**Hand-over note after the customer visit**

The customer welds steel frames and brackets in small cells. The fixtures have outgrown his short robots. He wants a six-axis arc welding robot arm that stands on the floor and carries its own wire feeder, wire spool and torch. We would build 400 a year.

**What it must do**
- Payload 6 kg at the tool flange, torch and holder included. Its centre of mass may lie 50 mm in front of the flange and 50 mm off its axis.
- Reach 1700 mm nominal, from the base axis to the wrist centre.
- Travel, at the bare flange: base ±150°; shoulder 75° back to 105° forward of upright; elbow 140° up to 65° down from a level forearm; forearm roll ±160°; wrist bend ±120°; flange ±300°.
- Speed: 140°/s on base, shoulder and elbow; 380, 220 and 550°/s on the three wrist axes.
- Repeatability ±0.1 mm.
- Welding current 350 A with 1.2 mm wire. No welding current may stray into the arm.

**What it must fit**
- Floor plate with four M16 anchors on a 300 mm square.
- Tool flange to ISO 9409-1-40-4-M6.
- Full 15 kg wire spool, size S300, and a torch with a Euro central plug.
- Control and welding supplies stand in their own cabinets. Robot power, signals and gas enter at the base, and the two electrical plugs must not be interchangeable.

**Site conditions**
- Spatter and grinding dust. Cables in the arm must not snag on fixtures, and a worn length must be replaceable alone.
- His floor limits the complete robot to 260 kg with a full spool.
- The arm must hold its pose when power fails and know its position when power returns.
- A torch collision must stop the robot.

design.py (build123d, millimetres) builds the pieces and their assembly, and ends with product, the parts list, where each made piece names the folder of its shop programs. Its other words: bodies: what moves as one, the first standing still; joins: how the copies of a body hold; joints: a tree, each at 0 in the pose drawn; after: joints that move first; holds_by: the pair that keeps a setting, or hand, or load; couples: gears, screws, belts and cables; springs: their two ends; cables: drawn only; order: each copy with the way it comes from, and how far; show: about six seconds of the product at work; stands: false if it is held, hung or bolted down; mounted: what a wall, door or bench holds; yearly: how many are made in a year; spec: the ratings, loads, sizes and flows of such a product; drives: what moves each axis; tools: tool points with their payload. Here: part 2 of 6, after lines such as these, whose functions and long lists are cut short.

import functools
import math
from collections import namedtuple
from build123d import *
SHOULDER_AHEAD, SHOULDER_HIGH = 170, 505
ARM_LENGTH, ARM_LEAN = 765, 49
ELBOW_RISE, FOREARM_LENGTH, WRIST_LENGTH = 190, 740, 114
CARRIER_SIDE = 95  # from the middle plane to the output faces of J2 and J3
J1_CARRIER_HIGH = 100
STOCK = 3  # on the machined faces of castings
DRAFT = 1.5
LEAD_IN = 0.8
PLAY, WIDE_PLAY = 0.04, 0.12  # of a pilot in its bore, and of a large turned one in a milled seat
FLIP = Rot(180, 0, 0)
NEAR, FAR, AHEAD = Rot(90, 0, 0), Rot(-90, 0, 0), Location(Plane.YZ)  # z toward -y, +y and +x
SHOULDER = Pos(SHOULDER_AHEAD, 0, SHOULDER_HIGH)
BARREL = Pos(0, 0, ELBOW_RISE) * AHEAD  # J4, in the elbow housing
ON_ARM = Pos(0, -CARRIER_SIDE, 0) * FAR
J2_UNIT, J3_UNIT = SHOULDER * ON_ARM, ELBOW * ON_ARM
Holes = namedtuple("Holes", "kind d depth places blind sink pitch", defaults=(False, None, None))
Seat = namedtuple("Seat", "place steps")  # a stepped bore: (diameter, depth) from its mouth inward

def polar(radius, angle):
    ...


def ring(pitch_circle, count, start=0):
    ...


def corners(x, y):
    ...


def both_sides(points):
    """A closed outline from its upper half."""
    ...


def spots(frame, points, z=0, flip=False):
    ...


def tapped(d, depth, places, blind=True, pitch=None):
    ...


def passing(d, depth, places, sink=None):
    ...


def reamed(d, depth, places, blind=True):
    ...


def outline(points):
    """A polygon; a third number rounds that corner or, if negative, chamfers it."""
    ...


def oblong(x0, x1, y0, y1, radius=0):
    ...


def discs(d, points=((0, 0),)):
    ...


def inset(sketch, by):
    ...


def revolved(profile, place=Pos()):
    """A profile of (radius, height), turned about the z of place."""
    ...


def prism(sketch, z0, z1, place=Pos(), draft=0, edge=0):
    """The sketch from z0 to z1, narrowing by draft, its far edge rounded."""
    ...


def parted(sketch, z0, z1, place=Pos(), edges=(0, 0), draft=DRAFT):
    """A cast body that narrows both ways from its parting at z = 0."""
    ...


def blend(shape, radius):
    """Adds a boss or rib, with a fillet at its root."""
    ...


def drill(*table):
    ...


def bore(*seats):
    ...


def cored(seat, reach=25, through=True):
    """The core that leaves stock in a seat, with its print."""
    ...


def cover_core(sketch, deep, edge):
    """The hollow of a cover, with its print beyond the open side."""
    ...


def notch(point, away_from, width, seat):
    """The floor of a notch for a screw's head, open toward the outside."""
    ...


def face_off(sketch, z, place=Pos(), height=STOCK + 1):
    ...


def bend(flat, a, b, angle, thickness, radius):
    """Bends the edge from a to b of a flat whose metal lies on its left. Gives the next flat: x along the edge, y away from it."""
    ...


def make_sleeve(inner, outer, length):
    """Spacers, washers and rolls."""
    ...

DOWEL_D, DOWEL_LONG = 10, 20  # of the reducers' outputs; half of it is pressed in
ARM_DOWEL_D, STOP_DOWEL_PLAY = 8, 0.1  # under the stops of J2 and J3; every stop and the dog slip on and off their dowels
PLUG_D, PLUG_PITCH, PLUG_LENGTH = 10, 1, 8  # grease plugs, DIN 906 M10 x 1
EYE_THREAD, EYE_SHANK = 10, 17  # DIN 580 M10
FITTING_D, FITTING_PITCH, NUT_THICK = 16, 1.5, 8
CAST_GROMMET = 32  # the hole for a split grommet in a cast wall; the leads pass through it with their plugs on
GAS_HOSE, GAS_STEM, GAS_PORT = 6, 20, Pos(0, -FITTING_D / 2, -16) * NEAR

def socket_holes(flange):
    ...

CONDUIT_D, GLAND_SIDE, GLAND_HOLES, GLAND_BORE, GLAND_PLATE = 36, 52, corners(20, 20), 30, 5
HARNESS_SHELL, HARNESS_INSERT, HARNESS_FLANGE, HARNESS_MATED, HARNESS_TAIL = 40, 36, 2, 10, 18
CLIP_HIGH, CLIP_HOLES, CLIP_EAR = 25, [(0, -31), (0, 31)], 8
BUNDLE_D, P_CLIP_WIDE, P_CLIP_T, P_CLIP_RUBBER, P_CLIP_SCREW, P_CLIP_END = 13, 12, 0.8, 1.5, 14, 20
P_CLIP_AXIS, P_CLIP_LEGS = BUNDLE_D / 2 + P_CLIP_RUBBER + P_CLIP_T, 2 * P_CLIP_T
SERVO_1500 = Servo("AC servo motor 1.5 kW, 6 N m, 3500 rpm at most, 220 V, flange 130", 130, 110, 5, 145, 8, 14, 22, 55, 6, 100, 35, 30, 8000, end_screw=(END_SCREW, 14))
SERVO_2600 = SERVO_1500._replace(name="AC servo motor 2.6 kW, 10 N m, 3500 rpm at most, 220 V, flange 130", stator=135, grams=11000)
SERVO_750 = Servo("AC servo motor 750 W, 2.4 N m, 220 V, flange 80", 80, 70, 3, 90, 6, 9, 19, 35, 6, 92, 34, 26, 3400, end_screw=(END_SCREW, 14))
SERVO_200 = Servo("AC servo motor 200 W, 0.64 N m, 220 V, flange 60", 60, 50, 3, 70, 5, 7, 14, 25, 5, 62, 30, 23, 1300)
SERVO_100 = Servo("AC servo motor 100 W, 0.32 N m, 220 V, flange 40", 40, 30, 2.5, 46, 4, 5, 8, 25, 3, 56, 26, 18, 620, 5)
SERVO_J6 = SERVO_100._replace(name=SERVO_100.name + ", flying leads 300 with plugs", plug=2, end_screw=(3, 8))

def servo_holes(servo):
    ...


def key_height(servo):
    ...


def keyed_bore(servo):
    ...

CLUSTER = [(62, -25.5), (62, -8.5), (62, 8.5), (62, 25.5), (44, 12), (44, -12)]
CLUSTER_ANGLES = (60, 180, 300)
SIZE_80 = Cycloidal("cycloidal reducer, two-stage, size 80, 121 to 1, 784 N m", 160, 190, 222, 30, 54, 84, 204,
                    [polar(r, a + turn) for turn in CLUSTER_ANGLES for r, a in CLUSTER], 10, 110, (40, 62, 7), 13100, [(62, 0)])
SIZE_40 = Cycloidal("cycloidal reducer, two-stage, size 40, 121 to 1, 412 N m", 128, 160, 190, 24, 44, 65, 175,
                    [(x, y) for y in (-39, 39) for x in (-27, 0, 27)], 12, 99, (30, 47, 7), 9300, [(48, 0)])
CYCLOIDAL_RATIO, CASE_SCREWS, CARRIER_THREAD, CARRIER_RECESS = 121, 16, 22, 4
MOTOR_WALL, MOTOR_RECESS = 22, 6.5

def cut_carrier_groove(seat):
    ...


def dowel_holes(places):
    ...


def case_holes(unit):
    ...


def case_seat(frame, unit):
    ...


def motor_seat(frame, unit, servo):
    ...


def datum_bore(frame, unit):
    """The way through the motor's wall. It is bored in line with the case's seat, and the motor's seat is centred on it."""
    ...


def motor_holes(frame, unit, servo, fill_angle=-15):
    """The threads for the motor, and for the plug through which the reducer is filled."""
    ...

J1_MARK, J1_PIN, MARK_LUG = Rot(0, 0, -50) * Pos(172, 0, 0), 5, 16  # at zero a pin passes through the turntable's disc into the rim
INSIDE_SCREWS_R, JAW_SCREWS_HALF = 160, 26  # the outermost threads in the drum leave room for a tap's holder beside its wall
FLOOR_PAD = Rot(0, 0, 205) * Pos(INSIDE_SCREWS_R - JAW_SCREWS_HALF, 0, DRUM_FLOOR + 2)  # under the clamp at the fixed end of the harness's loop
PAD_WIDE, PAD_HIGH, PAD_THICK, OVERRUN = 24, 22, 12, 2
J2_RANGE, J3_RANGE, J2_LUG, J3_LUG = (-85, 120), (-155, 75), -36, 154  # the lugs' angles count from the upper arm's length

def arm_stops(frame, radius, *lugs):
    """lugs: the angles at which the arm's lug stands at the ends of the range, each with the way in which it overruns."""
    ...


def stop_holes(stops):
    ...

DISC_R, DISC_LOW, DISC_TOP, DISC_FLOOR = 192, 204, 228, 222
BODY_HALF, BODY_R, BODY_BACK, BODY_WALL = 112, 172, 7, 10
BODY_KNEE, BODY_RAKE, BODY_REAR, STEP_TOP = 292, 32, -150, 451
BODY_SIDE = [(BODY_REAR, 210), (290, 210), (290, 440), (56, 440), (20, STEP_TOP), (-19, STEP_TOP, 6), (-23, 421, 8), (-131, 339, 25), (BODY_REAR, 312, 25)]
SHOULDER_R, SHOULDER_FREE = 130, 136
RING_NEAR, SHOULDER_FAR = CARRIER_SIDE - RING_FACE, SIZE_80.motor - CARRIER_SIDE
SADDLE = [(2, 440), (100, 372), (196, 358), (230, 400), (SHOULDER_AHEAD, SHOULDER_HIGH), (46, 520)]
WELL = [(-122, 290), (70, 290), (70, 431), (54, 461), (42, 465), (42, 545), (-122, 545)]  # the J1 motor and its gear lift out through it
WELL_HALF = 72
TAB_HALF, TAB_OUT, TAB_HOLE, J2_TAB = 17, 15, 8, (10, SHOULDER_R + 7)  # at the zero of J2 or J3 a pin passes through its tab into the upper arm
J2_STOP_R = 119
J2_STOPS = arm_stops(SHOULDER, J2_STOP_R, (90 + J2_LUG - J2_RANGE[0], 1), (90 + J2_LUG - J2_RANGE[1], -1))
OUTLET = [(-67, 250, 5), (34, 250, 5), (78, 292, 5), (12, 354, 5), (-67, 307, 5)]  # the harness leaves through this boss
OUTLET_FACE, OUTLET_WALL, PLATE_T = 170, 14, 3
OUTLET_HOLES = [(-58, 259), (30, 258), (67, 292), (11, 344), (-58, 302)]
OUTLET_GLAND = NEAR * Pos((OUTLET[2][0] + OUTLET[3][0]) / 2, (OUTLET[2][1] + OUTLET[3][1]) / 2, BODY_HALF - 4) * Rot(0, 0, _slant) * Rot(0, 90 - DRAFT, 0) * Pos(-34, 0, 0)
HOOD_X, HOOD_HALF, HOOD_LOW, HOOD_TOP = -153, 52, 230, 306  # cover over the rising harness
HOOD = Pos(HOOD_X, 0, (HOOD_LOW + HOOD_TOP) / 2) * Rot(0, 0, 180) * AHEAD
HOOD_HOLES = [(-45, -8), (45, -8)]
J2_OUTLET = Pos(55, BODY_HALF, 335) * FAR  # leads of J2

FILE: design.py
RISER_WAY = (-168, -120, 34, 290)  # from x, to x, half width, top
GRIP, GRIP_FEET = Pos(-132, 0, DISC_FLOOR), [(19, -36), (19, 36)]  # clamp at the top of the harness's loop
DOG_SCREWS, DOG_DOWELS, DOG_HALF, DOG_PAD = [(177, -20), (177, 20)], [(174, -40), (174, 40)], 50, DISC_TOP + 1
DOG_DOWEL_UNDER = 0.02  # the dog's dowels stand in through holes and hang by their fit alone: these take an undersize dowel reamer
EYE_PLACES = spots(Pos(), [(1, -92), (1, 92)], STEP_TOP + 1)  # two legs of the sling; the third goes through the hole in the elbow's gusset, over the centre of gravity
SPOOL_PAD, SPOOL_PAD_Y = (-62, 102, 240, 286), BODY_HALF + 3
SPOOL_HOLES = [(x, 258) for x in (-42, 20, 82)]
J1_SEAT = Seat(Pos(0, 0, DISC_LOW) * FLIP, [(180, DISC_FLOOR - DISC_LOW + 0.5)])
J2_CASE_SEAT, J2_MOTOR_SEAT, J2_DATUM = case_seat(J2_UNIT, SIZE_80), motor_seat(J2_UNIT, SIZE_80, SERVO_2600), datum_bore(J2_UNIT, SIZE_80)
TURNTABLE_HOLES = {
    "J1 case": tapped(8, DISC_FLOOR - DISC_LOW + 3, spots(Pos(), case_holes(SIZE_80), DISC_LOW, True)),
    "J2 case": tapped(8, 18, spots(J2_UNIT, case_holes(SIZE_80), SIZE_80.flange_to, True)),
    "J2 motor": motor_holes(J2_UNIT, SIZE_80, SERVO_2600)[0],
    "J2 fill": motor_holes(J2_UNIT, SIZE_80, SERVO_2600)[1],
    **stop_holes(J2_STOPS),
    "clamp": tapped(5, 9, spots(GRIP, GRIP_FEET)),
    "plate": tapped(5, 10, spots(NEAR, OUTLET_HOLES, OUTLET_FACE)),
    "spool": tapped(8, 13, spots(NEAR, SPOOL_HOLES, -SPOOL_PAD_Y, True), False),
    "mark": reamed(TAB_HOLE, 16, spots(SHOULDER * NEAR, [J2_TAB], 8), False),
    "J1 mark": reamed(J1_PIN, DOG_PAD - DISC_LOW, [J1_MARK * Pos(0, 0, DISC_LOW) * FLIP], False),
    "gland": tapped(5, OUTLET_WALL + 1, spots(OUTLET_GLAND, GLAND_HOLES), False),
    "outlet": Holes("drill", HARNESS_SHELL, OUTLET_WALL + 2, [OUTLET_GLAND]),
    "leads": Holes("drill", CAST_GROMMET, BODY_WALL, [J2_OUTLET]),
    "hood": tapped(5, 16, spots(HOOD, HOOD_HOLES), False),
    "dog": tapped(10, DOG_PAD - DISC_LOW, spots(Pos(), DOG_SCREWS, DOG_PAD), False),
    "dog dowels": reamed(DOWEL_D - DOG_DOWEL_UNDER, DOG_PAD - DISC_LOW, spots(Pos(), DOG_DOWELS, DOG_PAD), False),
    "eyes": tapped(EYE_THREAD, EYE_SHANK + 2, EYE_PLACES),
}


def turntable_shell(wall):
    """The body between disc and shoulder: round in plan, raked forward, flat on both sides."""
    r, side = BODY_R - wall, BODY_HALF + 12
    chord = math.sqrt(r * r - side * side)
    with BuildSketch() as profile:
        add(outline(BODY_SIDE))
        add(discs(2 * SHOULDER_FREE, [(SHOULDER_AHEAD, SHOULDER_HIGH)]), mode=Mode.SUBTRACT)
    with BuildPart() as shell:
        for z in (DISC_FLOOR if wall else DISC_LOW + 8, BODY_KNEE, STEP_TOP + 10):
            ahead = max(z - BODY_KNEE, 0) * math.tan(math.radians(BODY_RAKE))
            with BuildSketch(Plane((-BODY_BACK, 0, z))):
                with BuildLine():
                    ThreePointArc((ahead + chord, -side), (ahead + r, 0), (ahead + chord, side))
                    Line((ahead + chord, side), (-chord, side))
                    ThreePointArc((-chord, side), (-r, 0), (-chord, -side))
                    Line((-chord, -side), (ahead + chord, -side))
                make_face()
        loft(ruled=True)
        add(parted(inset(profile.sketch, wall) if wall else profile.sketch, wall - BODY_HALF, BODY_HALF - wall, NEAR), mode=Mode.INTERSECT)
        if not wall:
            flats = shell.faces().filter_by(Plane.XZ)
            fillet([e for f in flats for e in f.edges() if e.center().Z > DISC_TOP], 4)
    return shell.part


@functools.cache
def turntable_casting():
    near, far = RING_NEAR + STOCK, -SHOULDER_FAR - STOCK
    with BuildPart() as body:
        add(revolved([(0, DISC_LOW - 8), (DISC_R - 7, DISC_LOW - 8), (DISC_R - 4, DISC_LOW + 6), (DISC_R, DISC_LOW + 8, 2), (DISC_R, DISC_TOP + 0.5, 9), (0, DISC_TOP + 0.5)]))
        add(parted(oblong(-DISC_R - 5, DISC_R + 5, DISC_LOW - 5.5, DISC_TOP), -DISC_R - 1, DISC_R + 1, NEAR, draft=1), mode=Mode.INTERSECT)
        add(turntable_shell(0))
        add(parted(discs(2 * SHOULDER_R + 3), far, near, SHOULDER * NEAR, draft=1))
        add(parted(outline(SADDLE), 2 - SHOULDER_FAR, RING_NEAR - 2, NEAR))
        blend(parted(oblong(J2_TAB[0] - TAB_HALF, J2_TAB[0] + TAB_HALF, SHOULDER_R - 10, SHOULDER_R + TAB_OUT, 4), -8, 8, SHOULDER * NEAR), 2)
        blend(prism(outline(OUTLET), BODY_HALF - 4, OUTLET_FACE + STOCK, NEAR, DRAFT), 4)
        blend(prism(oblong(*SPOOL_PAD, 8), 4 - BODY_HALF, -SPOOL_PAD_Y - STOCK, NEAR, 5), 3)
        add(prism(oblong(-HOOD_HALF, HOOD_HALF, -44, 38, 4), -10, 0, HOOD))
        add(prism(outline(both_sides([(150, DOG_HALF), (182, DOG_HALF, 4), (DISC_R - 3, 20, 20)])), DISC_TOP - 10, DOG_PAD))
        add([prism(discs(28), -10, 0, p) for p in EYE_PLACES])
    with BuildPart() as room:
        add(turntable_shell(BODY_WALL))
        add([prism(oblong(-16, 16, -16, 22, 6), -30, 0, p * Rot(0, 0, 0 if p.position.Y > 0 else 180)) for p in EYE_PLACES], mode=Mode.SUBTRACT)
        add(parted(outline([(x, z, 6) for x, z in WELL]), -WELL_HALF, WELL_HALF, NEAR))
        add(parted(oblong(RISER_WAY[0], RISER_WAY[1], DISC_LOW - 30, RISER_WAY[3], 6), -RISER_WAY[2], RISER_WAY[2], NEAR))
        add(prism(inset(outline([p[:2] for p in OUTLET]), OUTLET_WALL + 1), BODY_HALF - 20, OUTLET_FACE + 25, NEAR))
        add(cored(J1_SEAT, 30))
    with BuildPart() as shoulder:
        add(cored(J2_CASE_SEAT, through=False))
        add(prism(discs(J2_MOTOR_SEAT.steps[2][0] - 2 * STOCK), -MOTOR_WALL - STOCK - 1, 25, J2_MOTOR_SEAT.place))
    return body.part, room.part, shoulder.part


def make_turntable():
    body, *cores = turntable_casting()
    with BuildPart() as turntable:
        add(body)
        add(cores, mode=Mode.SUBTRACT)
        face_off(discs(2 * DISC_R + 10), 0, J1_SEAT.place, 10)
        face_off(discs(2 * SHOULDER_R + 4), 0, J2_CASE_SEAT.place)
        face_off(discs(2 * SHOULDER_R + 4), 0, J2_MOTOR_SEAT.place)
        face_off(outline(OUTLET), OUTLET_FACE, NEAR)
        face_off(oblong(*SPOOL_PAD), -SPOOL_PAD_Y, NEAR, -STOCK - 1)
        bore(J1_SEAT, J2_CASE_SEAT, J2_DATUM, J2_MOTOR_SEAT)
        drill(*TURNTABLE_HOLES.values())
    return turntable.part


def make_outlet_plate():
    with BuildPart() as plate:
        extrude(outline(OUTLET), PLATE_T)
        drill(passing(5, PLATE_T, spots(Pos(), OUTLET_HOLES, PLATE_T)))
    return plate.part


HOOD_DEEP, HOOD_WALL, HOOD_SEAT, HOOD_SEAM, SEAM_DEEP = 46, 4, 8, 3, 1
HOOD_TABLE = {"screws": passing(5, HOOD_SEAT, spots(Pos(), HOOD_HOLES, HOOD_SEAT), sink=(12, HOOD_DEEP - HOOD_SEAT + 1))}


@functools.cache
def harness_hood_casting():
    half = (HOOD_TOP - HOOD_LOW) / 2
    with BuildPart() as seam:  # runs round its middle
        add(prism(oblong(-2 * HOOD_HALF, 2 * HOOD_HALF, -HOOD_SEAM / 2, HOOD_SEAM / 2), HOOD_DEEP, -STOCK, draft=1))
        add(prism(oblong(2 + SEAM_DEEP - HOOD_HALF, HOOD_HALF - 2 - SEAM_DEEP, -half, half), -STOCK, HOOD_DEEP - SEAM_DEEP, draft=DRAFT, edge=3), mode=Mode.SUBTRACT)
    with BuildPart() as body:
        add(prism(oblong(-HOOD_HALF + 2, HOOD_HALF - 2, -half, half, 6), -STOCK, HOOD_DEEP, draft=DRAFT, edge=3))
        add(seam.part, mode=Mode.SUBTRACT)
    return body.part, cover_core(oblong(-RISER_WAY[2] - 1, RISER_WAY[2] + 1, -half - 12, half - HOOD_WALL - 1, 5), HOOD_DEEP - HOOD_WALL, 3)


def make_harness_hood():
    body, room = harness_hood_casting()
    with BuildPart() as hood:
        add(body)
        add(room, mode=Mode.SUBTRACT)
        face_off(discs(200), 0, FLIP)
        drill(*HOOD_TABLE.values())
    return hood.part


# Harness clamp and its jaw: they meet at x = 0, and squeeze the sheaths of power, signals and gas. Two more jaws hold them on the base's floor.
GRIP_HIGH, GRIP_SQUEEZE, JAW_THICK = 22, 0.4, 14
GRIP_LINES = [(12, 16), (-5, 12), (-17, GAS_HOSE)]  # place, diameter
GRIP_SLEEVE, SLEEVE_HEAD = (5.4, 7, GRIP_HIGH), (10, 1)  # a steel sleeve with a head takes the force of each screw in the clamp's feet
GRIP_OUTLINE, JAW_OUTLINE = oblong(0, 26, -44, 44, 2), oblong(-JAW_THICK, 0, -32, 32, 2)
GRIP_BORES = [Holes("drill", d - GRIP_SQUEEZE, GRIP_HIGH, [Pos(0, y, GRIP_HIGH)]) for y, d in GRIP_LINES]
_jaw_screws = [Pos(0, y, GRIP_HIGH / 2) * Rot(0, -90, 0) for y in (-JAW_SCREWS_HALF, JAW_SCREWS_HALF)]
GRIP_HOLES = {"feet": Holes("drill", GRIP_SLEEVE[1] + 0.1, GRIP_HIGH, spots(Pos(), GRIP_FEET, GRIP_HIGH)), "jaw": tapped(5, 14, _jaw_screws)}
JAW_HOLES = passing(5, JAW_THICK, [p * Pos(0, 0, JAW_THICK) for p in _jaw_screws])
FLOOR_JAWS = [FLOOR_PAD * Pos(0, 0, JAW_THICK) * NEAR * Rot(0, 0, 90) * turn * Pos(0, 0, -GRIP_HIGH / 2) for turn in (Pos(), Rot(0, 180, 0))]


def make_harness_clamp():
    with BuildPart() as clamp:
        extrude(GRIP_OUTLINE, GRIP_HIGH)
        drill(*GRIP_BORES, *GRIP_HOLES.values())
    return clamp.part


def make_clamp_sleeve():
    (inner, outer, length), (head, thick) = GRIP_SLEEVE, SLEEVE_HEAD
    with BuildPart() as sleeve:
        add(revolved([(inner / 2, 0), (outer / 2, 0, -0.4), (outer / 2, length), (head / 2, length), (head / 2, length + thick), (inner / 2, length + thick)]))
    return sleeve.part


def make_harness_jaw():
    with BuildPart() as jaw:
        extrude(JAW_OUTLINE, GRIP_HIGH)
        drill(*GRIP_BORES, JAW_HOLES)
    return jaw.part


# Stop dog of J1, about the axis: its tongue lies on z = 0
DOG_TONGUE, DOG_DROP, DOG_HEAD, DOG_HEAD_HALF = 10, 24, (212, 238), 14
DOG_OUTLINE = both_sides([(167, 14, 30), (160, DOG_HALF, 3), (200, DOG_HALF, 20), (DOG_HEAD[1] + 1, 24, 6)])  # it passes over the post
DOG_HEAD_OUTLINE = oblong(*DOG_HEAD, -DOG_HEAD_HALF, DOG_HEAD_HALF, 2)
DOG = Pos(0, 0, DOG_PAD)
DOG_HOLES = {"screws": passing(10, DOG_TONGUE, spots(Pos(), DOG_SCREWS, DOG_TONGUE)),
             "dowels": reamed(DOWEL_D + STOP_DOWEL_PLAY, DOG_TONGUE, spots(Pos(), DOG_DOWELS, DOG_TONGUE), False),
             "eye": Holes("drill", 8, 2 * DOG_HEAD_HALF, spots(NEAR, [(sum(DOG_HEAD) / 2, -11)], DOG_HEAD_HALF))}


def make_stop_dog():
    with BuildPart() as dog:
        add(prism(outline(DOG_OUTLINE), 0, DOG_TONGUE))
        add(prism(DOG_HEAD_OUTLINE, 0, -DOG_DROP))
        drill(*DOG_HOLES.values())
    return dog.part


# Adapter between the J1 reducer's case, its motor and the turntable, in the reducer's frame
ADAPTER_TOP = DISC_LOW - J1_CARRIER_HIGH
_steps = motor_seat(Pos(), SIZE_80, SERVO_1500).steps
J1_ADAPTER = [(SIZE_80.pilot / 2, SIZE_80.flange_to, -LEAD_IN), (SIZE_80.flange / 2, SIZE_80.flange_to, -1), (SIZE_80.flange / 2, ADAPTER_TOP, -1),
              ((J1_SEAT.steps[0][0] - WIDE_PLAY) / 2, ADAPTER_TOP), ((J1_SEAT.steps[0][0] - WIDE_PLAY) / 2, SIZE_80.motor, -LEAD_IN),
              (_steps[0][0] / 2, SIZE_80.motor, -LEAD_IN), (_steps[0][0] / 2, SIZE_80.motor - _steps[0][1]),
              (_steps[1][0] / 2, SIZE_80.motor - _steps[0][1], -LEAD_IN), (_steps[1][0] / 2, SIZE_80.motor - _steps[1][1]),
              (_steps[2][0] / 2, SIZE_80.motor - _steps[1][1]), (_steps[2][0] / 2, SIZE_80.motor - MOTOR_WALL), (SIZE_80.pilot / 2, SIZE_80.motor - MOTOR_WALL)]
J1_ADAPTER_HOLES = [passing(8, ADAPTER_TOP - SIZE_80.flange_to, spots(Pos(), case_holes(SIZE_80), ADAPTER_TOP)), *motor_holes(Pos(), SIZE_80, SERVO_1500, 155)]


def make_j1_adapter():
    with BuildPart() as adapter:
        revolve(Plane.XZ * outline(J1_ADAPTER), Axis.Z)
        drill(*J1_ADAPTER_HOLES)
    return adapter.part


# Spool bracket, drawn from the side: its plate lies on z = 0, the turntable toward +z.
SPOOL_X, SPOOL_Z, SPOOL_Y, SPOOL_T = 12, 452, 250, 5
SPOOL_D, SPOOL_WIDE, SPOOL_BORE, WINDING_R = 300, 103, 50.5, 138  # wire spool S300 to EN ISO 544, at its smallest bore and greatest width
BRACKET_KNEE = 310
GUIDE_EDGE = (-138, 556), (-202, 525)
SPOOL_PLATE = [(SPOOL_PAD[0] + 2, BRACKET_KNEE), (SPOOL_PAD[1] - 2, BRACKET_KNEE), (SPOOL_PAD[1] - 2, 340, 10), (66, 498, 20), (-102, 498, 10), *GUIDE_EDGE,
               (-120, 410, 8), (SPOOL_PAD[0] + 2, 410, 8)]
SPOOL_BRACKET = Pos(0, SPOOL_Y, 0) * NEAR
GUIDE_OUT = 68
_along = Vector(*GUIDE_EDGE[1]) - Vector(*GUIDE_EDGE[0])
WIRE_GUIDE = Pos((Vector(*GUIDE_EDGE[0]) + Vector(*GUIDE_EDGE[1])) / 2) * Rot(0, 0, math.degrees(math.atan2(_along.Y, _along.X)) + 180) * Pos(0, 2 * SPOOL_T, -SPOOL_T - GUIDE_OUT) * FAR

# The spool's hub turns on the spindle. A spring, set by the screw in the spindle's end, presses it on a friction washer: 130 N give 1 N m.
SPINDLE_COLLAR, COLLAR_D, SPINDLE_D, SPINDLE_NOSE, SPINDLE_LENGTH, FRICTION_T = 14, 64, 20, 14, 116, 2
HUB_FLANGE, HUB_BEARING, HUB_ROOM, HUB_THREAD, HUB_PITCH, HUB_NUT, HUB_TAPER = 6, 80, 30, 42, 3, 20, 10
DRIVE_PIN, DRIVE_PIN_D = [(44.5, 0)], 10  # EN ISO 544
THRUST_WASHER, SPRING_WASHER = (SPINDLE_NOSE + 0.2, 28, 2), (8.4, 24, 2)
SPRING_WIRE, SPRING_D, SPRING_COILS, SPRING_FREE, SPRING_FITTED = 2.5, 20, 4, 29, 22
SPINDLE = Pos(SPOOL_X, SPOOL_Y, SPOOL_Z) * FAR
HUB = SPINDLE * Pos(0, 0, SPINDLE_COLLAR + FRICTION_T)
SPOOL, SPRING = HUB * Pos(0, 0, HUB_FLANGE), HUB * Pos(0, 0, HUB_BEARING + THRUST_WASHER[2])
_journal_r, _journal_end = SPINDLE_D / 2 - 0.05, SPINDLE_COLLAR + FRICTION_T + HUB_BEARING - 1
SPINDLE_PROFILE = [(0, 0), (COLLAR_D / 2, 0, -1), (COLLAR_D / 2, SPINDLE_COLLAR, -0.5), (_journal_r, SPINDLE_COLLAR), (_journal_r, _journal_end, -1),
                   (SPINDLE_NOSE / 2, _journal_end), (SPINDLE_NOSE / 2, SPINDLE_LENGTH, -1), (0, SPINDLE_LENGTH)]
SPINDLE_BOLTS = ring(44, 3, 90)
SPINDLE_HOLES = [tapped(8, SPINDLE_COLLAR, spots(Pos(), SPINDLE_BOLTS, 0, True), False), tapped(8, 24, spots(Pos(), [(0, 0)], SPINDLE_LENGTH))]


def make_spool_bracket():
    t, half = SPOOL_T, (SPOOL_PAD[1] - SPOOL_PAD[0]) / 2 - 2
    reach = SPOOL_Y - SPOOL_PAD_Y - 4 * t
    with BuildPart() as bracket:
        extrude(outline(SPOOL_PLATE), t)
        shelf = bend(Pos(), SPOOL_PLATE[0], SPOOL_PLATE[1], 90, t, t)
        extrude(shelf * oblong(-half, half, 0, reach), t)
        foot = bend(shelf, (half, reach), (-half, reach), -90, t, t)
        drop = BRACKET_KNEE - 3 * t - SPOOL_PAD[2]
        extrude(foot * outline([(-half, 0), (half, 0), (half, drop, 8), (-half, drop, 8)]), t)
        tab, wide = bend(Pos(), *GUIDE_EDGE, -90, t, t), _along.length / 2
        extrude(tab * outline([(-wide, 0), (wide, 0), (wide, GUIDE_OUT + 22, 12), (-wide, GUIDE_OUT + 22, 12)]), t)
        drill(passing(8, t, [SPOOL_BRACKET.inverse() * p * Pos(0, 0, t) for p in TURNTABLE_HOLES["spool"].places]),
              passing(8, t, [SPOOL_BRACKET.inverse() * SPINDLE * p * Pos(0, 0, t) for p in SPINDLE_HOLES[0].places]),
              Holes("drill", FITTING_D + 0.3, t, [WIRE_GUIDE]))
    return bracket.part


def make_spool_spindle():
    with BuildPart() as spindle:
        revolve(Plane.XZ * outline(SPINDLE_PROFILE), Axis.Z)
        drill(*SPINDLE_HOLES)
    return spindle.part


def make_spool_hub():
    """Its nose tapers to lead the spool on."""
    r, end = SPOOL_BORE / 2 - 0.25, HUB_FLANGE + SPOOL_WIDE
    with BuildPart() as hub:
        add(revolved([(SPINDLE_D / 2, 0, -1), (55, 0, -1), (55, HUB_FLANGE), (r, HUB_FLANGE), (r, end - HUB_TAPER), (HUB_THREAD / 2, end), (HUB_THREAD / 2, end + HUB_NUT, -2),
                      (HUB_ROOM / 2, end + HUB_NUT), (HUB_ROOM / 2, HUB_BEARING), (SPINDLE_D / 2, HUB_BEARING)]))
        add(revolved([(0, 0), (DRIVE_PIN_D / 2 - 0.5, 0), (DRIVE_PIN_D / 2 - 0.5, 16, -2), (0, 16)], Pos(*DRIVE_PIN[0], HUB_FLANGE)))
    return hub.part


def make_hub_nut():
    with BuildPart() as nut:
        add(revolved([(HUB_THREAD / 2, 0), (40, 0), (40, 4), (36, 6), (36, HUB_NUT, 2), (HUB_THREAD / 2, HUB_NUT)]))
        add(prism(discs(22, ring(82, 6)), 6, HUB_NUT), mode=Mode.SUBTRACT)  # for the fingers
    return nut.part


def make_brake_spring():
    return make_sleeve(SPRING_D - 2 * SPRING_WIRE, SPRING_D, SPRING_FITTED)


def make_spool():
    r, w = SPOOL_D / 2, SPOOL_WIDE
    cheek = [(SPOOL_BORE / 2, 0), (40, 0), (42, 3), (104, 3), (105, 0), (110, 0), (111, 3), (126, 3), (127, 0), (131, 0), (132, 3), (r - 5, 3), (r - 4, 0), (r, 0), (r, 6), (WINDING_R, 6)]
    with BuildPart() as spool:
        add(revolved([*cheek, *[(x, w - z) for x, z in reversed(cheek)]]))
        extrude(discs(DRIVE_PIN_D, DRIVE_PIN), 25, mode=Mode.SUBTRACT)
    return spool.part


# ---------------------------------------------------------------- upper arm: x from J2 to J3, z = 0 on the carriers
ARM_INNER, ARM_PARTING, ARM_OUTER, ARM_WALL, ARM_FLOOR, BOLT_SEAT = 20, 44, 92, 8, 27, 17
ARM_HUBS, ARM_SHANK = (113, 90), [(135, 84, 200), (400, 74, 1500), (665, 73, 150)]
ARM_POCKETS, ARM_MOUTHS = (89, 70), ((124, 42, 14), (ARM_LENGTH - 84, 38, 14))
ARM_RIM = [(75, ARM_FLOOR - 1), (77, ARM_FLOOR + 3, 1), (80, ARM_FLOOR + 3, 1), (82, ARM_FLOOR - 1)]  # round the hub, in the pocket of J2
ARM_PANEL, PANEL_DEEP = [(200, 53, 34), (600, 44, 24)], 7
ARM_PADS, PAD_TOP = [(149, 54), (149, -54), (669, 47), (669, -47)], ARM_OUTER + 2
# Steel under the carriers' screws spreads their force on the aluminium: 30 kN each at J2 (60 N m) and 40 kN at J3 (95 N m) press with 130 MPa at most.
SCREW_PLATE_T, SCREW_PLATE_RIM, J3_WASHER = 3, 11, (13, 24, 2.5)
ARM_RELIEF = 46  # grease room over the input gears
J3_ON_ARM = Pos(ARM_LENGTH, 0, 0)
J3_STOP_R, J3_TAB = 114, (-20, -111)
ARM_LUGS, ARM_LUG_HALF = [(Rot(0, 0, J2_LUG), J2_STOP_R), (J3_ON_ARM * Rot(0, 0, J3_LUG), J3_STOP_R)], 14  # they meet the stops
CLIPS = [Pos(92, 0, ARM_FLOOR), Pos(ARM_LENGTH - 66, 0, ARM_FLOOR)]
ARM_SEATS = [Seat(frame * Pos(0, 0, -CARRIER_RECESS) * FLIP, [(unit.carrier, CARRIER_RECESS)]) for frame, unit in ((Pos(), SIZE_80), (J3_ON_ARM, SIZE_40))]
ARM_HOLES = {
    "J2": passing(SIZE_80.bolt, BOLT_SEAT, spots(Pos(), SIZE_80.bolts, BOLT_SEAT)),
    "J3": passing(SIZE_40.bolt, BOLT_SEAT, spots(J3_ON_ARM, SIZE_40.bolts, BOLT_SEAT), sink=(J3_WASHER[1] + 1, ARM_FLOOR - BOLT_SEAT + 1)),
    "drains": tapped(PLUG_D, ARM_FLOOR, spots(Pos(), [(0, 0), (ARM_LENGTH, 0)], ARM_FLOOR), False, PLUG_PITCH),
    "clips": tapped(6, 14, [p for clip in CLIPS for p in spots(clip, CLIP_HOLES)]),
}
ARM_PINS = {  # on the inner side
    "dowels": dowel_holes(spots(Pos(), SIZE_80.dowel, 0, True) + spots(J3_ON_ARM, SIZE_40.dowel, 0, True)),
    "marks": reamed(TAB_HOLE, ARM_WALL + 1, [p for frame, tab in ((Pos(), J2_TAB), (J3_ON_ARM, J3_TAB)) for p in spots(frame * Rot(0, 0, -90), [tab], ARM_INNER, True)], False),
}


def tangent_point(centre, radius, point, side):
    dx, dy = point[0] - centre, point[1]
    x, y = polar(radius, math.degrees(math.atan2(dy, dx) + side * math.acos(radius / math.hypot(dx, dy))))
    return centre + x, y


def hubbed(shank, first=None, last=None):
    """A symmetric outline that runs out on a circle round J2, round J3, or both."""
    start = [tangent_point(0, first, shank[0], 1)] if first else []
    end = [tangent_point(ARM_LENGTH, last, shank[-1], -1)] if last else []
    top = [*start, *[p[:2] for p in shank], *end]
    with BuildSketch() as sketch:
        with BuildLine():
            for sign in (1, -1):
                if len(top) > 1:
                    Polyline(*[(x, sign * y) for x, y in top])
            for (x, y), tip in ((top[0], first and -first), (top[-1], last and ARM_LENGTH + last)):
                ThreePointArc((x, y), (tip, 0), (x, -y)) if tip else Line((x, y), (x, -y))
        make_face()
        for x, y, radius in both_sides(shank):
            fillet(sketch.vertices().sort_by_distance((x, y, 0))[0], radius)
    return sketch.sketch


def round_cluster(rim):
    return Face(outline([polar(*screw) for screw in CLUSTER]).face().outer_wire().offset_2d(rim))


def cluster_pockets():
    """Round the plate under each group of screws at J2."""
    return [Rot(0, 0, turn) * round_cluster(SCREW_PLATE_RIM + 0.5) for turn in CLUSTER_ANGLES]


def make_screw_plate():
    with BuildPart() as plate:
        extrude(round_cluster(SCREW_PLATE_RIM), SCREW_PLATE_T, dir=(0, 0, 1))
        drill(passing(SIZE_80.bolt, SCREW_PLATE_T, spots(Pos(), [polar(*screw) for screw in CLUSTER], SCREW_PLATE_T)))
    return plate.part


@functools.cache
def upper_arm_casting():
    shape = hubbed(ARM_SHANK, *ARM_HUBS)
    with BuildPart() as body:
        add(parted(shape, ARM_INNER - ARM_PARTING, ARM_OUTER - ARM_PARTING, Pos(0, 0, ARM_PARTING), (8, 12)))
        for seat, r in zip(ARM_SEATS, ARM_HUBS):
            add(revolved([(0, -ARM_INNER - 5), (r - 9, -ARM_INNER - 5), (r - 11, STOCK), (seat.steps[0][0] / 2 - STOCK, STOCK),
                          (seat.steps[0][0] / 2 - STOCK - 1, STOCK - CARRIER_RECESS), (0, STOCK - CARRIER_RECESS)], seat.place))
        add([prism(discs(ARM_RELIEF), STOCK, -CARRIER_RECESS - 4, seat.place, 10) for seat in ARM_SEATS], mode=Mode.SUBTRACT)
        add([prism(oblong(r - 42, r + PAD_WIDE / 2 + 2, -ARM_LUG_HALF, ARM_LUG_HALF, 3), ARM_INNER + 6, 0.5 - CARRIER_RECESS, place, 1, 1) for place, r in ARM_LUGS])
        add([prism(discs(30, [p]), ARM_OUTER - 2, PAD_TOP + 5, draft=10) for p in ARM_PADS])
        panel = outline(both_sides(ARM_PANEL))
        add(Solid.make_loft([(Pos(0, 0, ARM_OUTER + 0.5) * panel).wire(), (Pos(0, 0, ARM_OUTER - PANEL_DEEP) * inset(panel, 15)).wire()]), mode=Mode.SUBTRACT)
    with BuildPart() as room:
        for pocket in (hubbed([ARM_MOUTHS[0]], first=ARM_POCKETS[0]), hubbed([ARM_MOUTHS[1]], last=ARM_POCKETS[1])):
            add(prism(inset(pocket, -1.5), ARM_OUTER, ARM_FLOOR, draft=2, edge=4))
            add(prism(inset(pocket, -1.5), ARM_OUTER, ARM_OUTER + 25, draft=3))
        add(revolved(ARM_RIM), mode=Mode.SUBTRACT)
        (x0, y0, _), (x1, y1, _) = ARM_MOUTHS
        tunnel = outline(both_sides([(x0 - 20, y0 - 14), (x0 + 12, y0 - 14, 8), (x0 + 50, ARM_SHANK[0][1] - ARM_WALL - 5, 20), (ARM_SHANK[1][0], ARM_SHANK[1][1] - ARM_WALL),
                                     (x1 - 45, ARM_SHANK[2][1] - ARM_WALL, 20), (x1 - 12, y1 - 11, 8), (x1 + 20, y1 - 11)]))
        add(parted(tunnel, ARM_INNER + ARM_WALL - ARM_PARTING, ARM_OUTER - PANEL_DEEP - ARM_WALL + 1 - ARM_PARTING, Pos(0, 0, ARM_PARTING)))
    return body.part, room.part


def make_upper_arm():
    body, room = upper_arm_casting()
    with BuildPart() as arm:
        add(body)
        add(room, mode=Mode.SUBTRACT)
        face_off(oblong(-150, ARM_LENGTH + 150, -150, 150), CARRIER_RECESS, FLIP)
        face_off(discs(34, ARM_PADS), PAD_TOP, height=6)
        bore(*ARM_SEATS)
        for seat in ARM_SEATS:
            cut_carrier_groove(seat)
        extrude([Pos(0, 0, BOLT_SEAT) * pocket for pocket in cluster_pockets()], ARM_FLOOR - BOLT_SEAT + 1, dir=(0, 0, 1), mode=Mode.SUBTRACT)
        drill(*ARM_HOLES.values(), *ARM_PINS.values())
    return arm.part


# ---------------------------------------------------------------- elbow housing, about J3; along the barrel z is the distance from J3
BARREL_R, BARREL_REAR, BARREL_FRONT, BARREL_ROOM, REAR_MOUTH = 90, -103, 188, 81, 68
ELBOW_R, ELBOW_FAR, CHEEK_NEAR = 106, SIZE_40.motor - CARRIER_SIDE, 78
ELBOW_CHEEK = [(BARREL_REAR + 1, 170), (BARREL_REAR + 1, 40), (48, 40), (48, 170)]
ELBOW_HEEL = [(BARREL_REAR + 1, 0), (BARREL_REAR + 1, -72, 12), (-60, -76), (0, 0)]
GUSSET = [(40, 110), (40, 30), (88, 20), (164, 104), (164, 110)]
GUSSET_RIB = [(80, 24), (90, 15, 3), (172, 105), (160, 112)]
GUSSET_HOLE = (96, 83)
J3_STOPS, STOP_BOSS = arm_stops(Pos(), J3_STOP_R, (90 + J3_LUG + J3_RANGE[0], -1), (90 + J3_LUG + J3_RANGE[1], 1)), oblong(-20, 14, -27, 27, 9)
JUNCTION_FACE, JUNCTION_PAD = 92, (63, 69)
JUNCTION = NEAR * Pos(111, 202, JUNCTION_FACE)
JUNCTION_HOLES = corners(56.5, 58)
HARNESS_WAY = (66, 130, 158, 226)  # through the pad into the barrel
TRAY_HIGH, TRAY_RIBS, TRAY_RIB_HALF = 290, (39, 152), 84
TRAY_HOLES = [(x, y) for x in TRAY_RIBS for y in (-66, 66)]
FAR_OUTLET = BARREL * Pos(0, 0, -40) * Rot(0, 0, -25) * Pos(BARREL_R, 0, 0) * Rot(0, 90, 0)  # leads of J3 and the feeder
FAR_OUTLET_WALL = 11  # its grommet spans the barrel's wall and its curve
RING_SCREWS, CAP_SCREWS = ring(168, 8, 22.5), ring(154, 4)
J3_CASE_SEAT, J3_MOTOR_SEAT, J3_DATUM = case_seat(ON_ARM, SIZE_40), motor_seat(ON_ARM, SIZE_40, SERVO_750), datum_bore(ON_ARM, SIZE_40)
J4_SEAT = Seat(BARREL * Pos(0, 0, BARREL_FRONT), [(156, 27)])
ELBOW_HOLES = {
    "J3 case": tapped(8, 18, spots(ON_ARM, case_holes(SIZE_40), SIZE_40.flange_to, True)),
    "J3 motor": motor_holes(ON_ARM, SIZE_40, SERVO_750)[0],
    "J3 fill": motor_holes(ON_ARM, SIZE_40, SERVO_750)[1],
    **stop_holes(J3_STOPS),
    "junction": tapped(5, 11, spots(JUNCTION, JUNCTION_HOLES)),
    "mark": reamed(TAB_HOLE, 16, spots(NEAR, [J3_TAB], 8), False),
    "ring": tapped(6, 16, spots(BARREL, RING_SCREWS, BARREL_FRONT)),
    "cap": tapped(5, 10, spots(BARREL, CAP_SCREWS, BARREL_REAR, True)),
    "tray": tapped(8, 15, spots(Pos(), TRAY_HOLES, TRAY_HIGH)),
    "outlet": Holes("drill", CAST_GROMMET, 12, [FAR_OUTLET]),
    "test": tapped(PLUG_D, 10, [NEAR * Pos(-26, ELBOW_RISE, BARREL_R)], False, PLUG_PITCH),  # port for the leak test of the casting, whose other openings are then blanked
}

@functools.cache
def elbow_casting():
    near, far, rear, front = RING_NEAR + STOCK, -ELBOW_FAR - STOCK, BARREL_REAR - 2 * STOCK, BARREL_FRONT + STOCK
    with BuildPart() as body:
        add(prism(discs(2 * BARREL_R), rear, front, BARREL))
        add(parted(discs(2 * ELBOW_R + 3), far, near, NEAR, draft=1))
        add(prism(outline(ELBOW_CHEEK), 0, CHEEK_NEAR, NEAR, 1, 6))
        add(prism(oblong(BARREL_REAR + 1, 48, 66, 170, 6), 0, -36, NEAR, DRAFT, 8))
        blend(prism(outline(ELBOW_HEEL), 0, 26, NEAR, DRAFT, 3), 3)
        add(parted(outline(GUSSET), -7, 7, NEAR))
        blend(parted(outline(GUSSET_RIB), -24, 24, NEAR), 4)
        add(parted(oblong(J3_TAB[0] - TAB_HALF, J3_TAB[0] + TAB_HALF, -ELBOW_R - TAB_OUT + 2, -ELBOW_R + 14, 4), -8, 8, NEAR))
        add([prism(inset(STOP_BOSS, -1.5), -RING_NEAR, STOCK, stop, 1) for stop in J3_STOPS])
        blend(prism(oblong(-JUNCTION_PAD[0] - 2, JUNCTION_PAD[0] + 2, -JUNCTION_PAD[1] - 2, JUNCTION_PAD[1] + 2, 10), -JUNCTION_FACE, STOCK, JUNCTION, 1), 4)
        add([parted(oblong(x - 12, x + 12, ELBOW_RISE + 20, TRAY_HIGH + STOCK + 1.5, 4), -TRAY_RIB_HALF, TRAY_RIB_HALF, NEAR, draft=1) for x in TRAY_RIBS])
        add([prism(discs(30, [GUSSET_HOLE]), z, -z / 100, NEAR, 3) for z in (10, -10)], mode=Mode.SUBTRACT)
    mouth, step = J4_SEAT.steps[0][0] / 2 - STOCK, BARREL_FRONT - J4_SEAT.steps[0][1] + 1
    with BuildPart() as room:
        add(revolved([(0, rear - 36), (REAR_MOUTH, rear - 34), (REAR_MOUTH, BARREL_REAR + 16), (BARREL_ROOM, BARREL_REAR + 24, 4), (BARREL_ROOM, step),
                      (mouth, step), (mouth, front + 34), (0, front + 36)], BARREL))
        add(prism(oblong(BARREL_REAR + 20, 36, 114, 170, 8), 0, CHEEK_NEAR - 11, NEAR, DRAFT, 6))
        add(prism(oblong(*HARNESS_WAY, 8), 50, JUNCTION_FACE + 25, NEAR, DRAFT))
    with BuildPart() as seat:
        add(cored(J3_CASE_SEAT, through=False))
        add(prism(discs(J3_MOTOR_SEAT.steps[2][0] - 2 * STOCK), -MOTOR_WALL - STOCK - 1, 25, J3_MOTOR_SEAT.place))
    return body.part, room.part, seat.part


def make_elbow_housing():
    body, *cores = elbow_casting()
    with BuildPart() as housing:
        add(body)
        add(cores, mode=Mode.SUBTRACT)
        face_off(discs(2 * ELBOW_R + 4), 0, J3_CASE_SEAT.place)
        for stop in J3_STOPS:
            face_off(inset(STOP_BOSS, -2), 0, stop)
        face_off(oblong(-JUNCTION_PAD[0] - 8, JUNCTION_PAD[0] + 8, -JUNCTION_PAD[1] - 8, JUNCTION_PAD[1] + 8), 0, JUNCTION)
        face_off(discs(2 * ELBOW_R - 80), 0, J3_MOTOR_SEAT.place)
        face_off(discs(2 * BARREL_R + 2), BARREL_FRONT, BARREL, 10)
        face_off(discs(2 * BARREL_R + 2), -BARREL_REAR, BARREL * FLIP, 10)
        face_off(oblong(0, BARREL_FRONT, -100, 100), TRAY_HIGH, height=10)
        bore(J3_CASE_SEAT, J3_DATUM, J3_MOTOR_SEAT, J4_SEAT)
        drill(*ELBOW_HOLES.values())
    return housing.part


CAP_LENGTH, CAP_TIP, CAP_WALL, CAP_SEAT = 76, 51, 5, 9
REAR_CAP = BARREL * Pos(0, 0, BARREL_REAR) * FLIP
CAP_HOLES = {"screws": passing(5, CAP_SEAT, spots(Pos(), CAP_SCREWS, CAP_SEAT))}
CAP_NOTCHES, CAP_NOTCH_HIGH = [notch(p, (0, 0), 12, CAP_SEAT) for p in CAP_SCREWS], 30


@functools.cache
def rear_cap_casting():
    body = revolved([(0, -STOCK), (BARREL_R - 1, -STOCK), (BARREL_R - 1.2, 4, 6), (CAP_TIP, CAP_LENGTH, 8), (0, CAP_LENGTH)])
    return body, revolved([(0, -25), (REAR_MOUTH - 3, -25), (REAR_MOUTH, -STOCK), (REAR_MOUTH - 1.5, 34, 20), (CAP_TIP - 3, CAP_LENGTH - CAP_WALL, 5), (0, CAP_LENGTH - CAP_WALL)])


def make_rear_cap():
    body, room = rear_cap_casting()
    with BuildPart() as cap:
        add(body)
        add(room, mode=Mode.SUBTRACT)
        face_off(discs(200), 0, FLIP)
        extrude(CAP_NOTCHES, CAP_NOTCH_HIGH, mode=Mode.SUBTRACT)
        drill(*CAP_HOLES.values())
    return cap.part


JUNCTION_BOX, JUNCTION_DEEP, JUNCTION_WALL, JUNCTION_FOOT = (51, 64), 36, 6, 8
JUNCTION_GLAND, JUNCTION_SOCKET, JUNCTION_GAS, JUNCTION_BLANK = spots(Pos(), [(8, -22), (-8, 34), (29, 34), (-31, -30)], JUNCTION_DEEP)
JUNCTION_SWIVEL = JUNCTION_GAS * Rot(0, 0, -75)  # the gas coupling's port faces the way into the barrel
AUX_SOCKET = (22, 31, 10)
JUNCTION_TABLE = {
    "screws": passing(5, JUNCTION_FOOT, spots(Pos(), JUNCTION_HOLES, JUNCTION_FOOT)),
    "gland": tapped(5, JUNCTION_WALL + 1, spots(JUNCTION_GLAND, GLAND_HOLES), False),
    "socket": tapped(3, JUNCTION_WALL + 1, spots(JUNCTION_SOCKET, socket_holes(AUX_SOCKET[1])), False),
    "ports": tapped(FITTING_D, JUNCTION_WALL + 1, [JUNCTION_GAS, JUNCTION_BLANK], False, FITTING_PITCH),
    "harness": Holes("drill", HARNESS_SHELL, JUNCTION_WALL + 1, [JUNCTION_GLAND]),
    "shell": Holes("drill", AUX_SOCKET[0], JUNCTION_WALL + 1, [JUNCTION_SOCKET]),
}


@functools.cache
def junction_box_casting():
    x, y = JUNCTION_BOX
    with BuildPart() as box:
        add(prism(oblong(-JUNCTION_PAD[0], JUNCTION_PAD[0], -JUNCTION_PAD[1], JUNCTION_PAD[1], 8), -STOCK, JUNCTION_FOOT, draft=DRAFT))
        blend(prism(oblong(-x, x, -y, y, 8), 0, JUNCTION_DEEP + STOCK, draft=1), 1.5)
    return box.part, cover_core(oblong(5 - x, x - 5, 5 - y, y - 5, 6), JUNCTION_DEEP - JUNCTION_WALL, 3)


def make_junction_box():
    body, room = junction_box_casting()
    with BuildPart() as box:
        add(body)
        add(room, mode=Mode.SUBTRACT)
        face_off(discs(220), 0, FLIP)
        face_off(discs(220), JUNCTION_DEEP)
        drill(*JUNCTION_TABLE.values())
    return box.part


# ---------------------------------------------------------------- strain wave reducers of J4 to J6
# The output face lies on z = 0, the input toward +z. bolts and taps: (pitch circle, count, thread). nose: the length that holds the input's bearings or seal.
Wave = namedtuple("Wave", "name ratio output output_deep body body_from flange flange_from flange_to boss boss_to bolts taps shaft shaft_to bore grams nose", defaults=(3,))
WAVE_25 = Wave("strain wave reducer, hollow unit size 25, 50 to 1, 39 N m, bore 29", 50, 76, 18, 90, 3, 115, 12, 21, 90, 48.5, (102, 12, 4), (57, 12, 4), 42, 54.5, 29, (1428, 420, 200))
WAVE_17 = Wave("strain wave reducer, unit size 17 with input shaft, 80 to 1, 22 N m", 80, 46, 12, 63, 5.5, 79, 13.5, 19.5, 50, 36, (71, 6, 4), (27, 6, 4), 8, 56, 0, (440, 130, 90), 12)
WAVE_14 = Wave("strain wave reducer, unit size 14, 50 to 1, 7 N m", 50, 40, 12, 56, 3, 73, 22, 32, 48, 35, (65, 8, 4), (18, 6, 3), 18, 37, 0, (370, 100, 50))
INPUT_TAPS, WAVE_THREAD = (35.5, 6, 3), 8
GENERATOR_FLOOR, GENERATOR_SEAT, DRIVER_HOLE = 23, 19, 8  # of the size 14: the motor's shaft ends on the floor, and a screw through the output draws it down


def wave_bolts(unit):
    return ring(*unit.bolts[:2], 180 / unit.bolts[1])


def make_wave_housing(unit):
    r, body, boss, inner = unit.output / 2 + 0.05, (unit.body - PLAY) / 2, (unit.boss - PLAY) / 2, unit.shaft / 2 + 0.05
    with BuildPart() as housing:
        add(revolved([(r, unit.body_from), (body, unit.body_from, -0.6), (body, unit.flange_from), (unit.flange / 2, unit.flange_from, -0.4), (unit.flange / 2, unit.flange_to, -0.4),
                      (boss, unit.flange_to), (boss, unit.boss_to, -0.6), (inner, unit.boss_to), (inner, unit.boss_to - unit.nose), (r, unit.boss_to - unit.nose)]))
        drill(passing(unit.bolts[2], unit.flange_to - unit.flange_from, spots(Pos(), wave_bolts(unit), unit.flange_to)))
    return housing.part


def make_wave_output(unit):
    r, hole = (unit.output - PLAY) / 2, DRIVER_HOLE / 2 if unit is WAVE_14 else unit.bore and unit.bore / 2 + 2.55
    with BuildPart() as output:
        add(revolved([(hole, 0), (r, 0, -0.5), (r, unit.output_deep), (hole, unit.output_deep)]))
        extrude(discs(unit.taps[2], ring(*unit.taps[:2])), WAVE_THREAD, mode=Mode.SUBTRACT)
        if unit is WAVE_17:
            extrude(discs(DOWEL_D), DOWEL_LONG / 2, mode=Mode.SUBTRACT)  # its centring bore
    return output.part


def make_wave_input(unit):
    cam, hole, low, top = unit.output / 2 - 0.3, unit.bore / 2, unit.output_deep + 0.1, unit.boss_to - unit.nose - 0.1
    liner = [(hole, 0), (hole + 2.5, 0), (hole + 2.5, low)] if hole else [(0, low)]
    with BuildPart() as shaft:
        add(revolved([*liner, (cam, low), (cam, top), (unit.shaft / 2, top), (unit.shaft / 2, unit.shaft_to, -0.4), (hole, unit.shaft_to)]))
        if unit is WAVE_25:
            add(prism(discs(INPUT_TAPS[2], ring(*INPUT_TAPS[:2])), unit.shaft_to - 5.5, unit.shaft_to), mode=Mode.SUBTRACT)
        if unit is WAVE_17:
            add(prism(oblong(0, key_height(SERVO_100), -SERVO_100.key / 2, SERVO_100.key / 2), unit.shaft_to - 16, unit.shaft_to - 2))
        if unit is WAVE_14:
            add(prism(keyed_bore(SERVO_100), GENERATOR_FLOOR, unit.shaft_to), mode=Mode.SUBTRACT)
            drill(passing(SERVO_J6.end_screw[0], GENERATOR_FLOOR - GENERATOR_SEAT, [Pos(0, 0, GENERATOR_SEAT) * FLIP], sink=(DRIVER_HOLE, GENERATOR_SEAT)))
    return shaft.part


# ---------------------------------------------------------------- J4 drive, a cartridge in the barrel
J4_OUTPUT, RING_FRONT, RING_REAR, SHAFT_FRONT, FLANGE_R = 182, 204, 170, 220, 71.5
J4_LIP, RING_ROOM, CASE_PILOT, CASE_SPIGOT = (80, 100, 7), 180, 124, 5
J4_MARK, J4_PIN = [(0, -60)], 6  # at zero a pin passes through the flanges of tube and shaft into the ring
J4_UNIT = Pos(0, 0, J4_OUTPUT) * FLIP
CASE_R, CASE_ROOM, CASE_REAR, MOTOR_PLATE, PLATE_SPIGOT = 77, 63, 108, 8, 2.5
PLATE_REAR, PLATE_THICK = CASE_REAR - MOTOR_PLATE, MOTOR_PLATE + PLATE_SPIGOT
CASE_SCREWS_J4 = ring(140, 4, 45)
MODULE, WHEEL_TEETH, PINION_TEETH, GEAR_WIDE, BACKLASH = 1, 48, 36, 12, 0.06
GEAR_CENTRES = MODULE * (WHEEL_TEETH + PINION_TEETH) / 2
J4_MOTOR = Pos(0, -GEAR_CENTRES, PLATE_REAR) * Rot(0, 0, 180)
J4_INPUT = J4_UNIT * Rot(0, 0, 180 / WHEEL_TEETH)
_lip, _spigot, _pilot = J4_LIP[1] / 2, (J4_SEAT.steps[0][0] - WIDE_PLAY) / 2, (CASE_PILOT - PLAY) / 2
J4_RING = [(CASE_PILOT / 2, RING_REAR, -LEAD_IN), (_spigot, RING_REAR, -LEAD_IN), (_spigot, BARREL_FRONT), (BARREL_R - 0.5, BARREL_FRONT, -0.5), (BARREL_R - 0.5, RING_FRONT, -1),
           (_lip, RING_FRONT, -LEAD_IN), (_lip, RING_FRONT - J4_LIP[2]), (_lip - 3, RING_FRONT - J4_LIP[2]), (_lip - 3, RING_ROOM), (CASE_PILOT / 2, RING_ROOM)]
J4_RING_HOLES = [passing(6, RING_FRONT - BARREL_FRONT, spots(Pos(), RING_SCREWS, RING_FRONT)), tapped(6, 13, spots(Pos(), CASE_SCREWS_J4, RING_REAR, True)),
                 reamed(J4_PIN, 8, spots(Pos(), J4_MARK, RING_FRONT))]
_seat, _floor = J4_OUTPUT - WAVE_25.flange_to, J4_OUTPUT - WAVE_25.boss_to + 1
J4_CASE = [(CASE_ROOM, CASE_REAR, -LEAD_IN), (CASE_R, CASE_REAR, -0.5), (CASE_R, RING_REAR, -0.5), (_pilot, RING_REAR), (_pilot, RING_REAR + CASE_SPIGOT, -0.4),
           (WAVE_25.flange / 2 + 0.3, RING_REAR + CASE_SPIGOT), (WAVE_25.flange / 2 + 0.3, _seat), (WAVE_25.boss / 2, _seat, -LEAD_IN), (WAVE_25.boss / 2, _floor), (CASE_ROOM, _floor)]
J4_CASE_HOLES = [passing(6, RING_REAR - CASE_REAR, spots(Pos(), CASE_SCREWS_J4, RING_REAR)), tapped(WAVE_25.bolts[2], 10, spots(Pos(), wave_bolts(WAVE_25), _seat))]
# The wrist's leads pass the liner in one sleeve. A clip on a bracket at each end of the 410 mm that twist holds it on the axis, clear of the liner's rounded mouths.
LINER_D, LINER_SEAT, LINER_BORE, LINER_LENGTH, LINER_MOUTHS = 25, 22, 18, 96, (1.5, 2.5)
LINER_COLLAR = (28, 3)  # it is glued in down to this shoulder
LINER_LIP, GEAR_PLUGS = (LINER_D, 35, 7), [(0, 50), (45, -28)]  # the gears run in semi-fluid grease, filled and drained from under the rear cap
ANGLE_T, ANGLE_HIGH, ANGLE_SIDES, ANGLE_OUT, ANGLE_HOLES, ANGLE_CLIP = 3, 28, (-21, 10), 30, [(25, 5), (25, -9)], 20  # the bracket: z along the leads, its foot toward +x
P_CLIP = Location(Plane((P_CLIP_AXIS, 0, ANGLE_CLIP), (0, -1, 0), (-1, 0, 0)))
ANGLE_TABLE = {"foot": passing(3, ANGLE_T, spots(Pos(), ANGLE_HOLES, ANGLE_T)), "clip": tapped(5, ANGLE_T, [P_CLIP * Pos(P_CLIP_SCREW, 0, 0)], False)}
REAR_ANGLE = Pos(0, 0, PLATE_REAR) * FLIP
J4_PLATE = [(LINER_SEAT / 2, PLATE_REAR, -0.4), (CASE_R, PLATE_REAR, -0.5), (CASE_R, CASE_REAR), (CASE_ROOM - PLAY, CASE_REAR),
            (CASE_ROOM - PLAY, CASE_REAR + PLATE_SPIGOT, -0.5), (LINER_SEAT / 2, CASE_REAR + PLATE_SPIGOT, -0.4)]
J4_PLATE_SEAT = Seat(J4_MOTOR * FLIP, [(SERVO_200.pilot, PLATE_THICK + 0.5)])
J4_PLATE_HOLES = [passing(6, MOTOR_PLATE, spots(Pos(), CASE_SCREWS_J4, PLATE_REAR, True)),
                  tapped(SERVO_200.screw, PLATE_THICK, spots(J4_MOTOR, servo_holes(SERVO_200), 0, True), False),
                  tapped(PLUG_D, PLATE_THICK, spots(Pos(), GEAR_PLUGS, PLATE_REAR, True), False, PLUG_PITCH), tapped(3, 6, spots(REAR_ANGLE, ANGLE_HOLES))]
J4_LINER = [(LINER_BORE / 2, 0, LINER_MOUTHS[0]), ((LINER_SEAT - PLAY) / 2, 0, -0.3), ((LINER_SEAT - PLAY) / 2, PLATE_THICK), (LINER_COLLAR[0] / 2, PLATE_THICK),
            (LINER_COLLAR[0] / 2, PLATE_THICK + LINER_COLLAR[1], -0.3), (LINER_D / 2, PLATE_THICK + LINER_COLLAR[1]), (LINER_D / 2, LINER_LENGTH, -0.6), (LINER_BORE / 2, LINER_LENGTH, LINER_MOUTHS[1])]
SHAFT_ROOM, SHAFT_FLOOR, SHAFT_BACK, TUBE_SCREWS, TUBE_DOWEL = 34, 10, RING_FRONT + 2, ring(120, 8, 22.5), [(0, 60)]
SHAFT_INSIDE, _rim = J4_OUTPUT + SHAFT_FLOOR, J4_OUTPUT - 2.5  # the rim centres the shaft on the reducer's output
_way, _free = WAVE_25.bore / 2, WAVE_25.bore / 2 + 4.5  # clear of the reducer's hollow input
J4_SHAFT = [(WAVE_25.output / 2, _rim, -0.3), (J4_LIP[0] / 2, _rim, -1), (J4_LIP[0] / 2, SHAFT_BACK), (FLANGE_R, SHAFT_BACK, -1),
            (FLANGE_R, SHAFT_FRONT, -0.5), (SHAFT_ROOM, SHAFT_FRONT, -LEAD_IN), (SHAFT_ROOM, SHAFT_INSIDE, 1), (LINER_LIP[1] / 2, SHAFT_INSIDE, -0.5),
            (LINER_LIP[1] / 2, SHAFT_INSIDE - LINER_LIP[2]), (_way, SHAFT_INSIDE - LINER_LIP[2]), (_way, J4_OUTPUT + 1.5), (_free, J4_OUTPUT + 1.5), (_free, J4_OUTPUT),
            (WAVE_25.output / 2, J4_OUTPUT)]
RELIEF_WIDE, RELIEF_DEEP, RELIEF_RAMP = 2.5, 0.4, 1.5  # for the grinding wheel, after DIN 509 form E
J4_RELIEF = (J4_LIP[0], SHAFT_BACK)  # diameter and shoulder
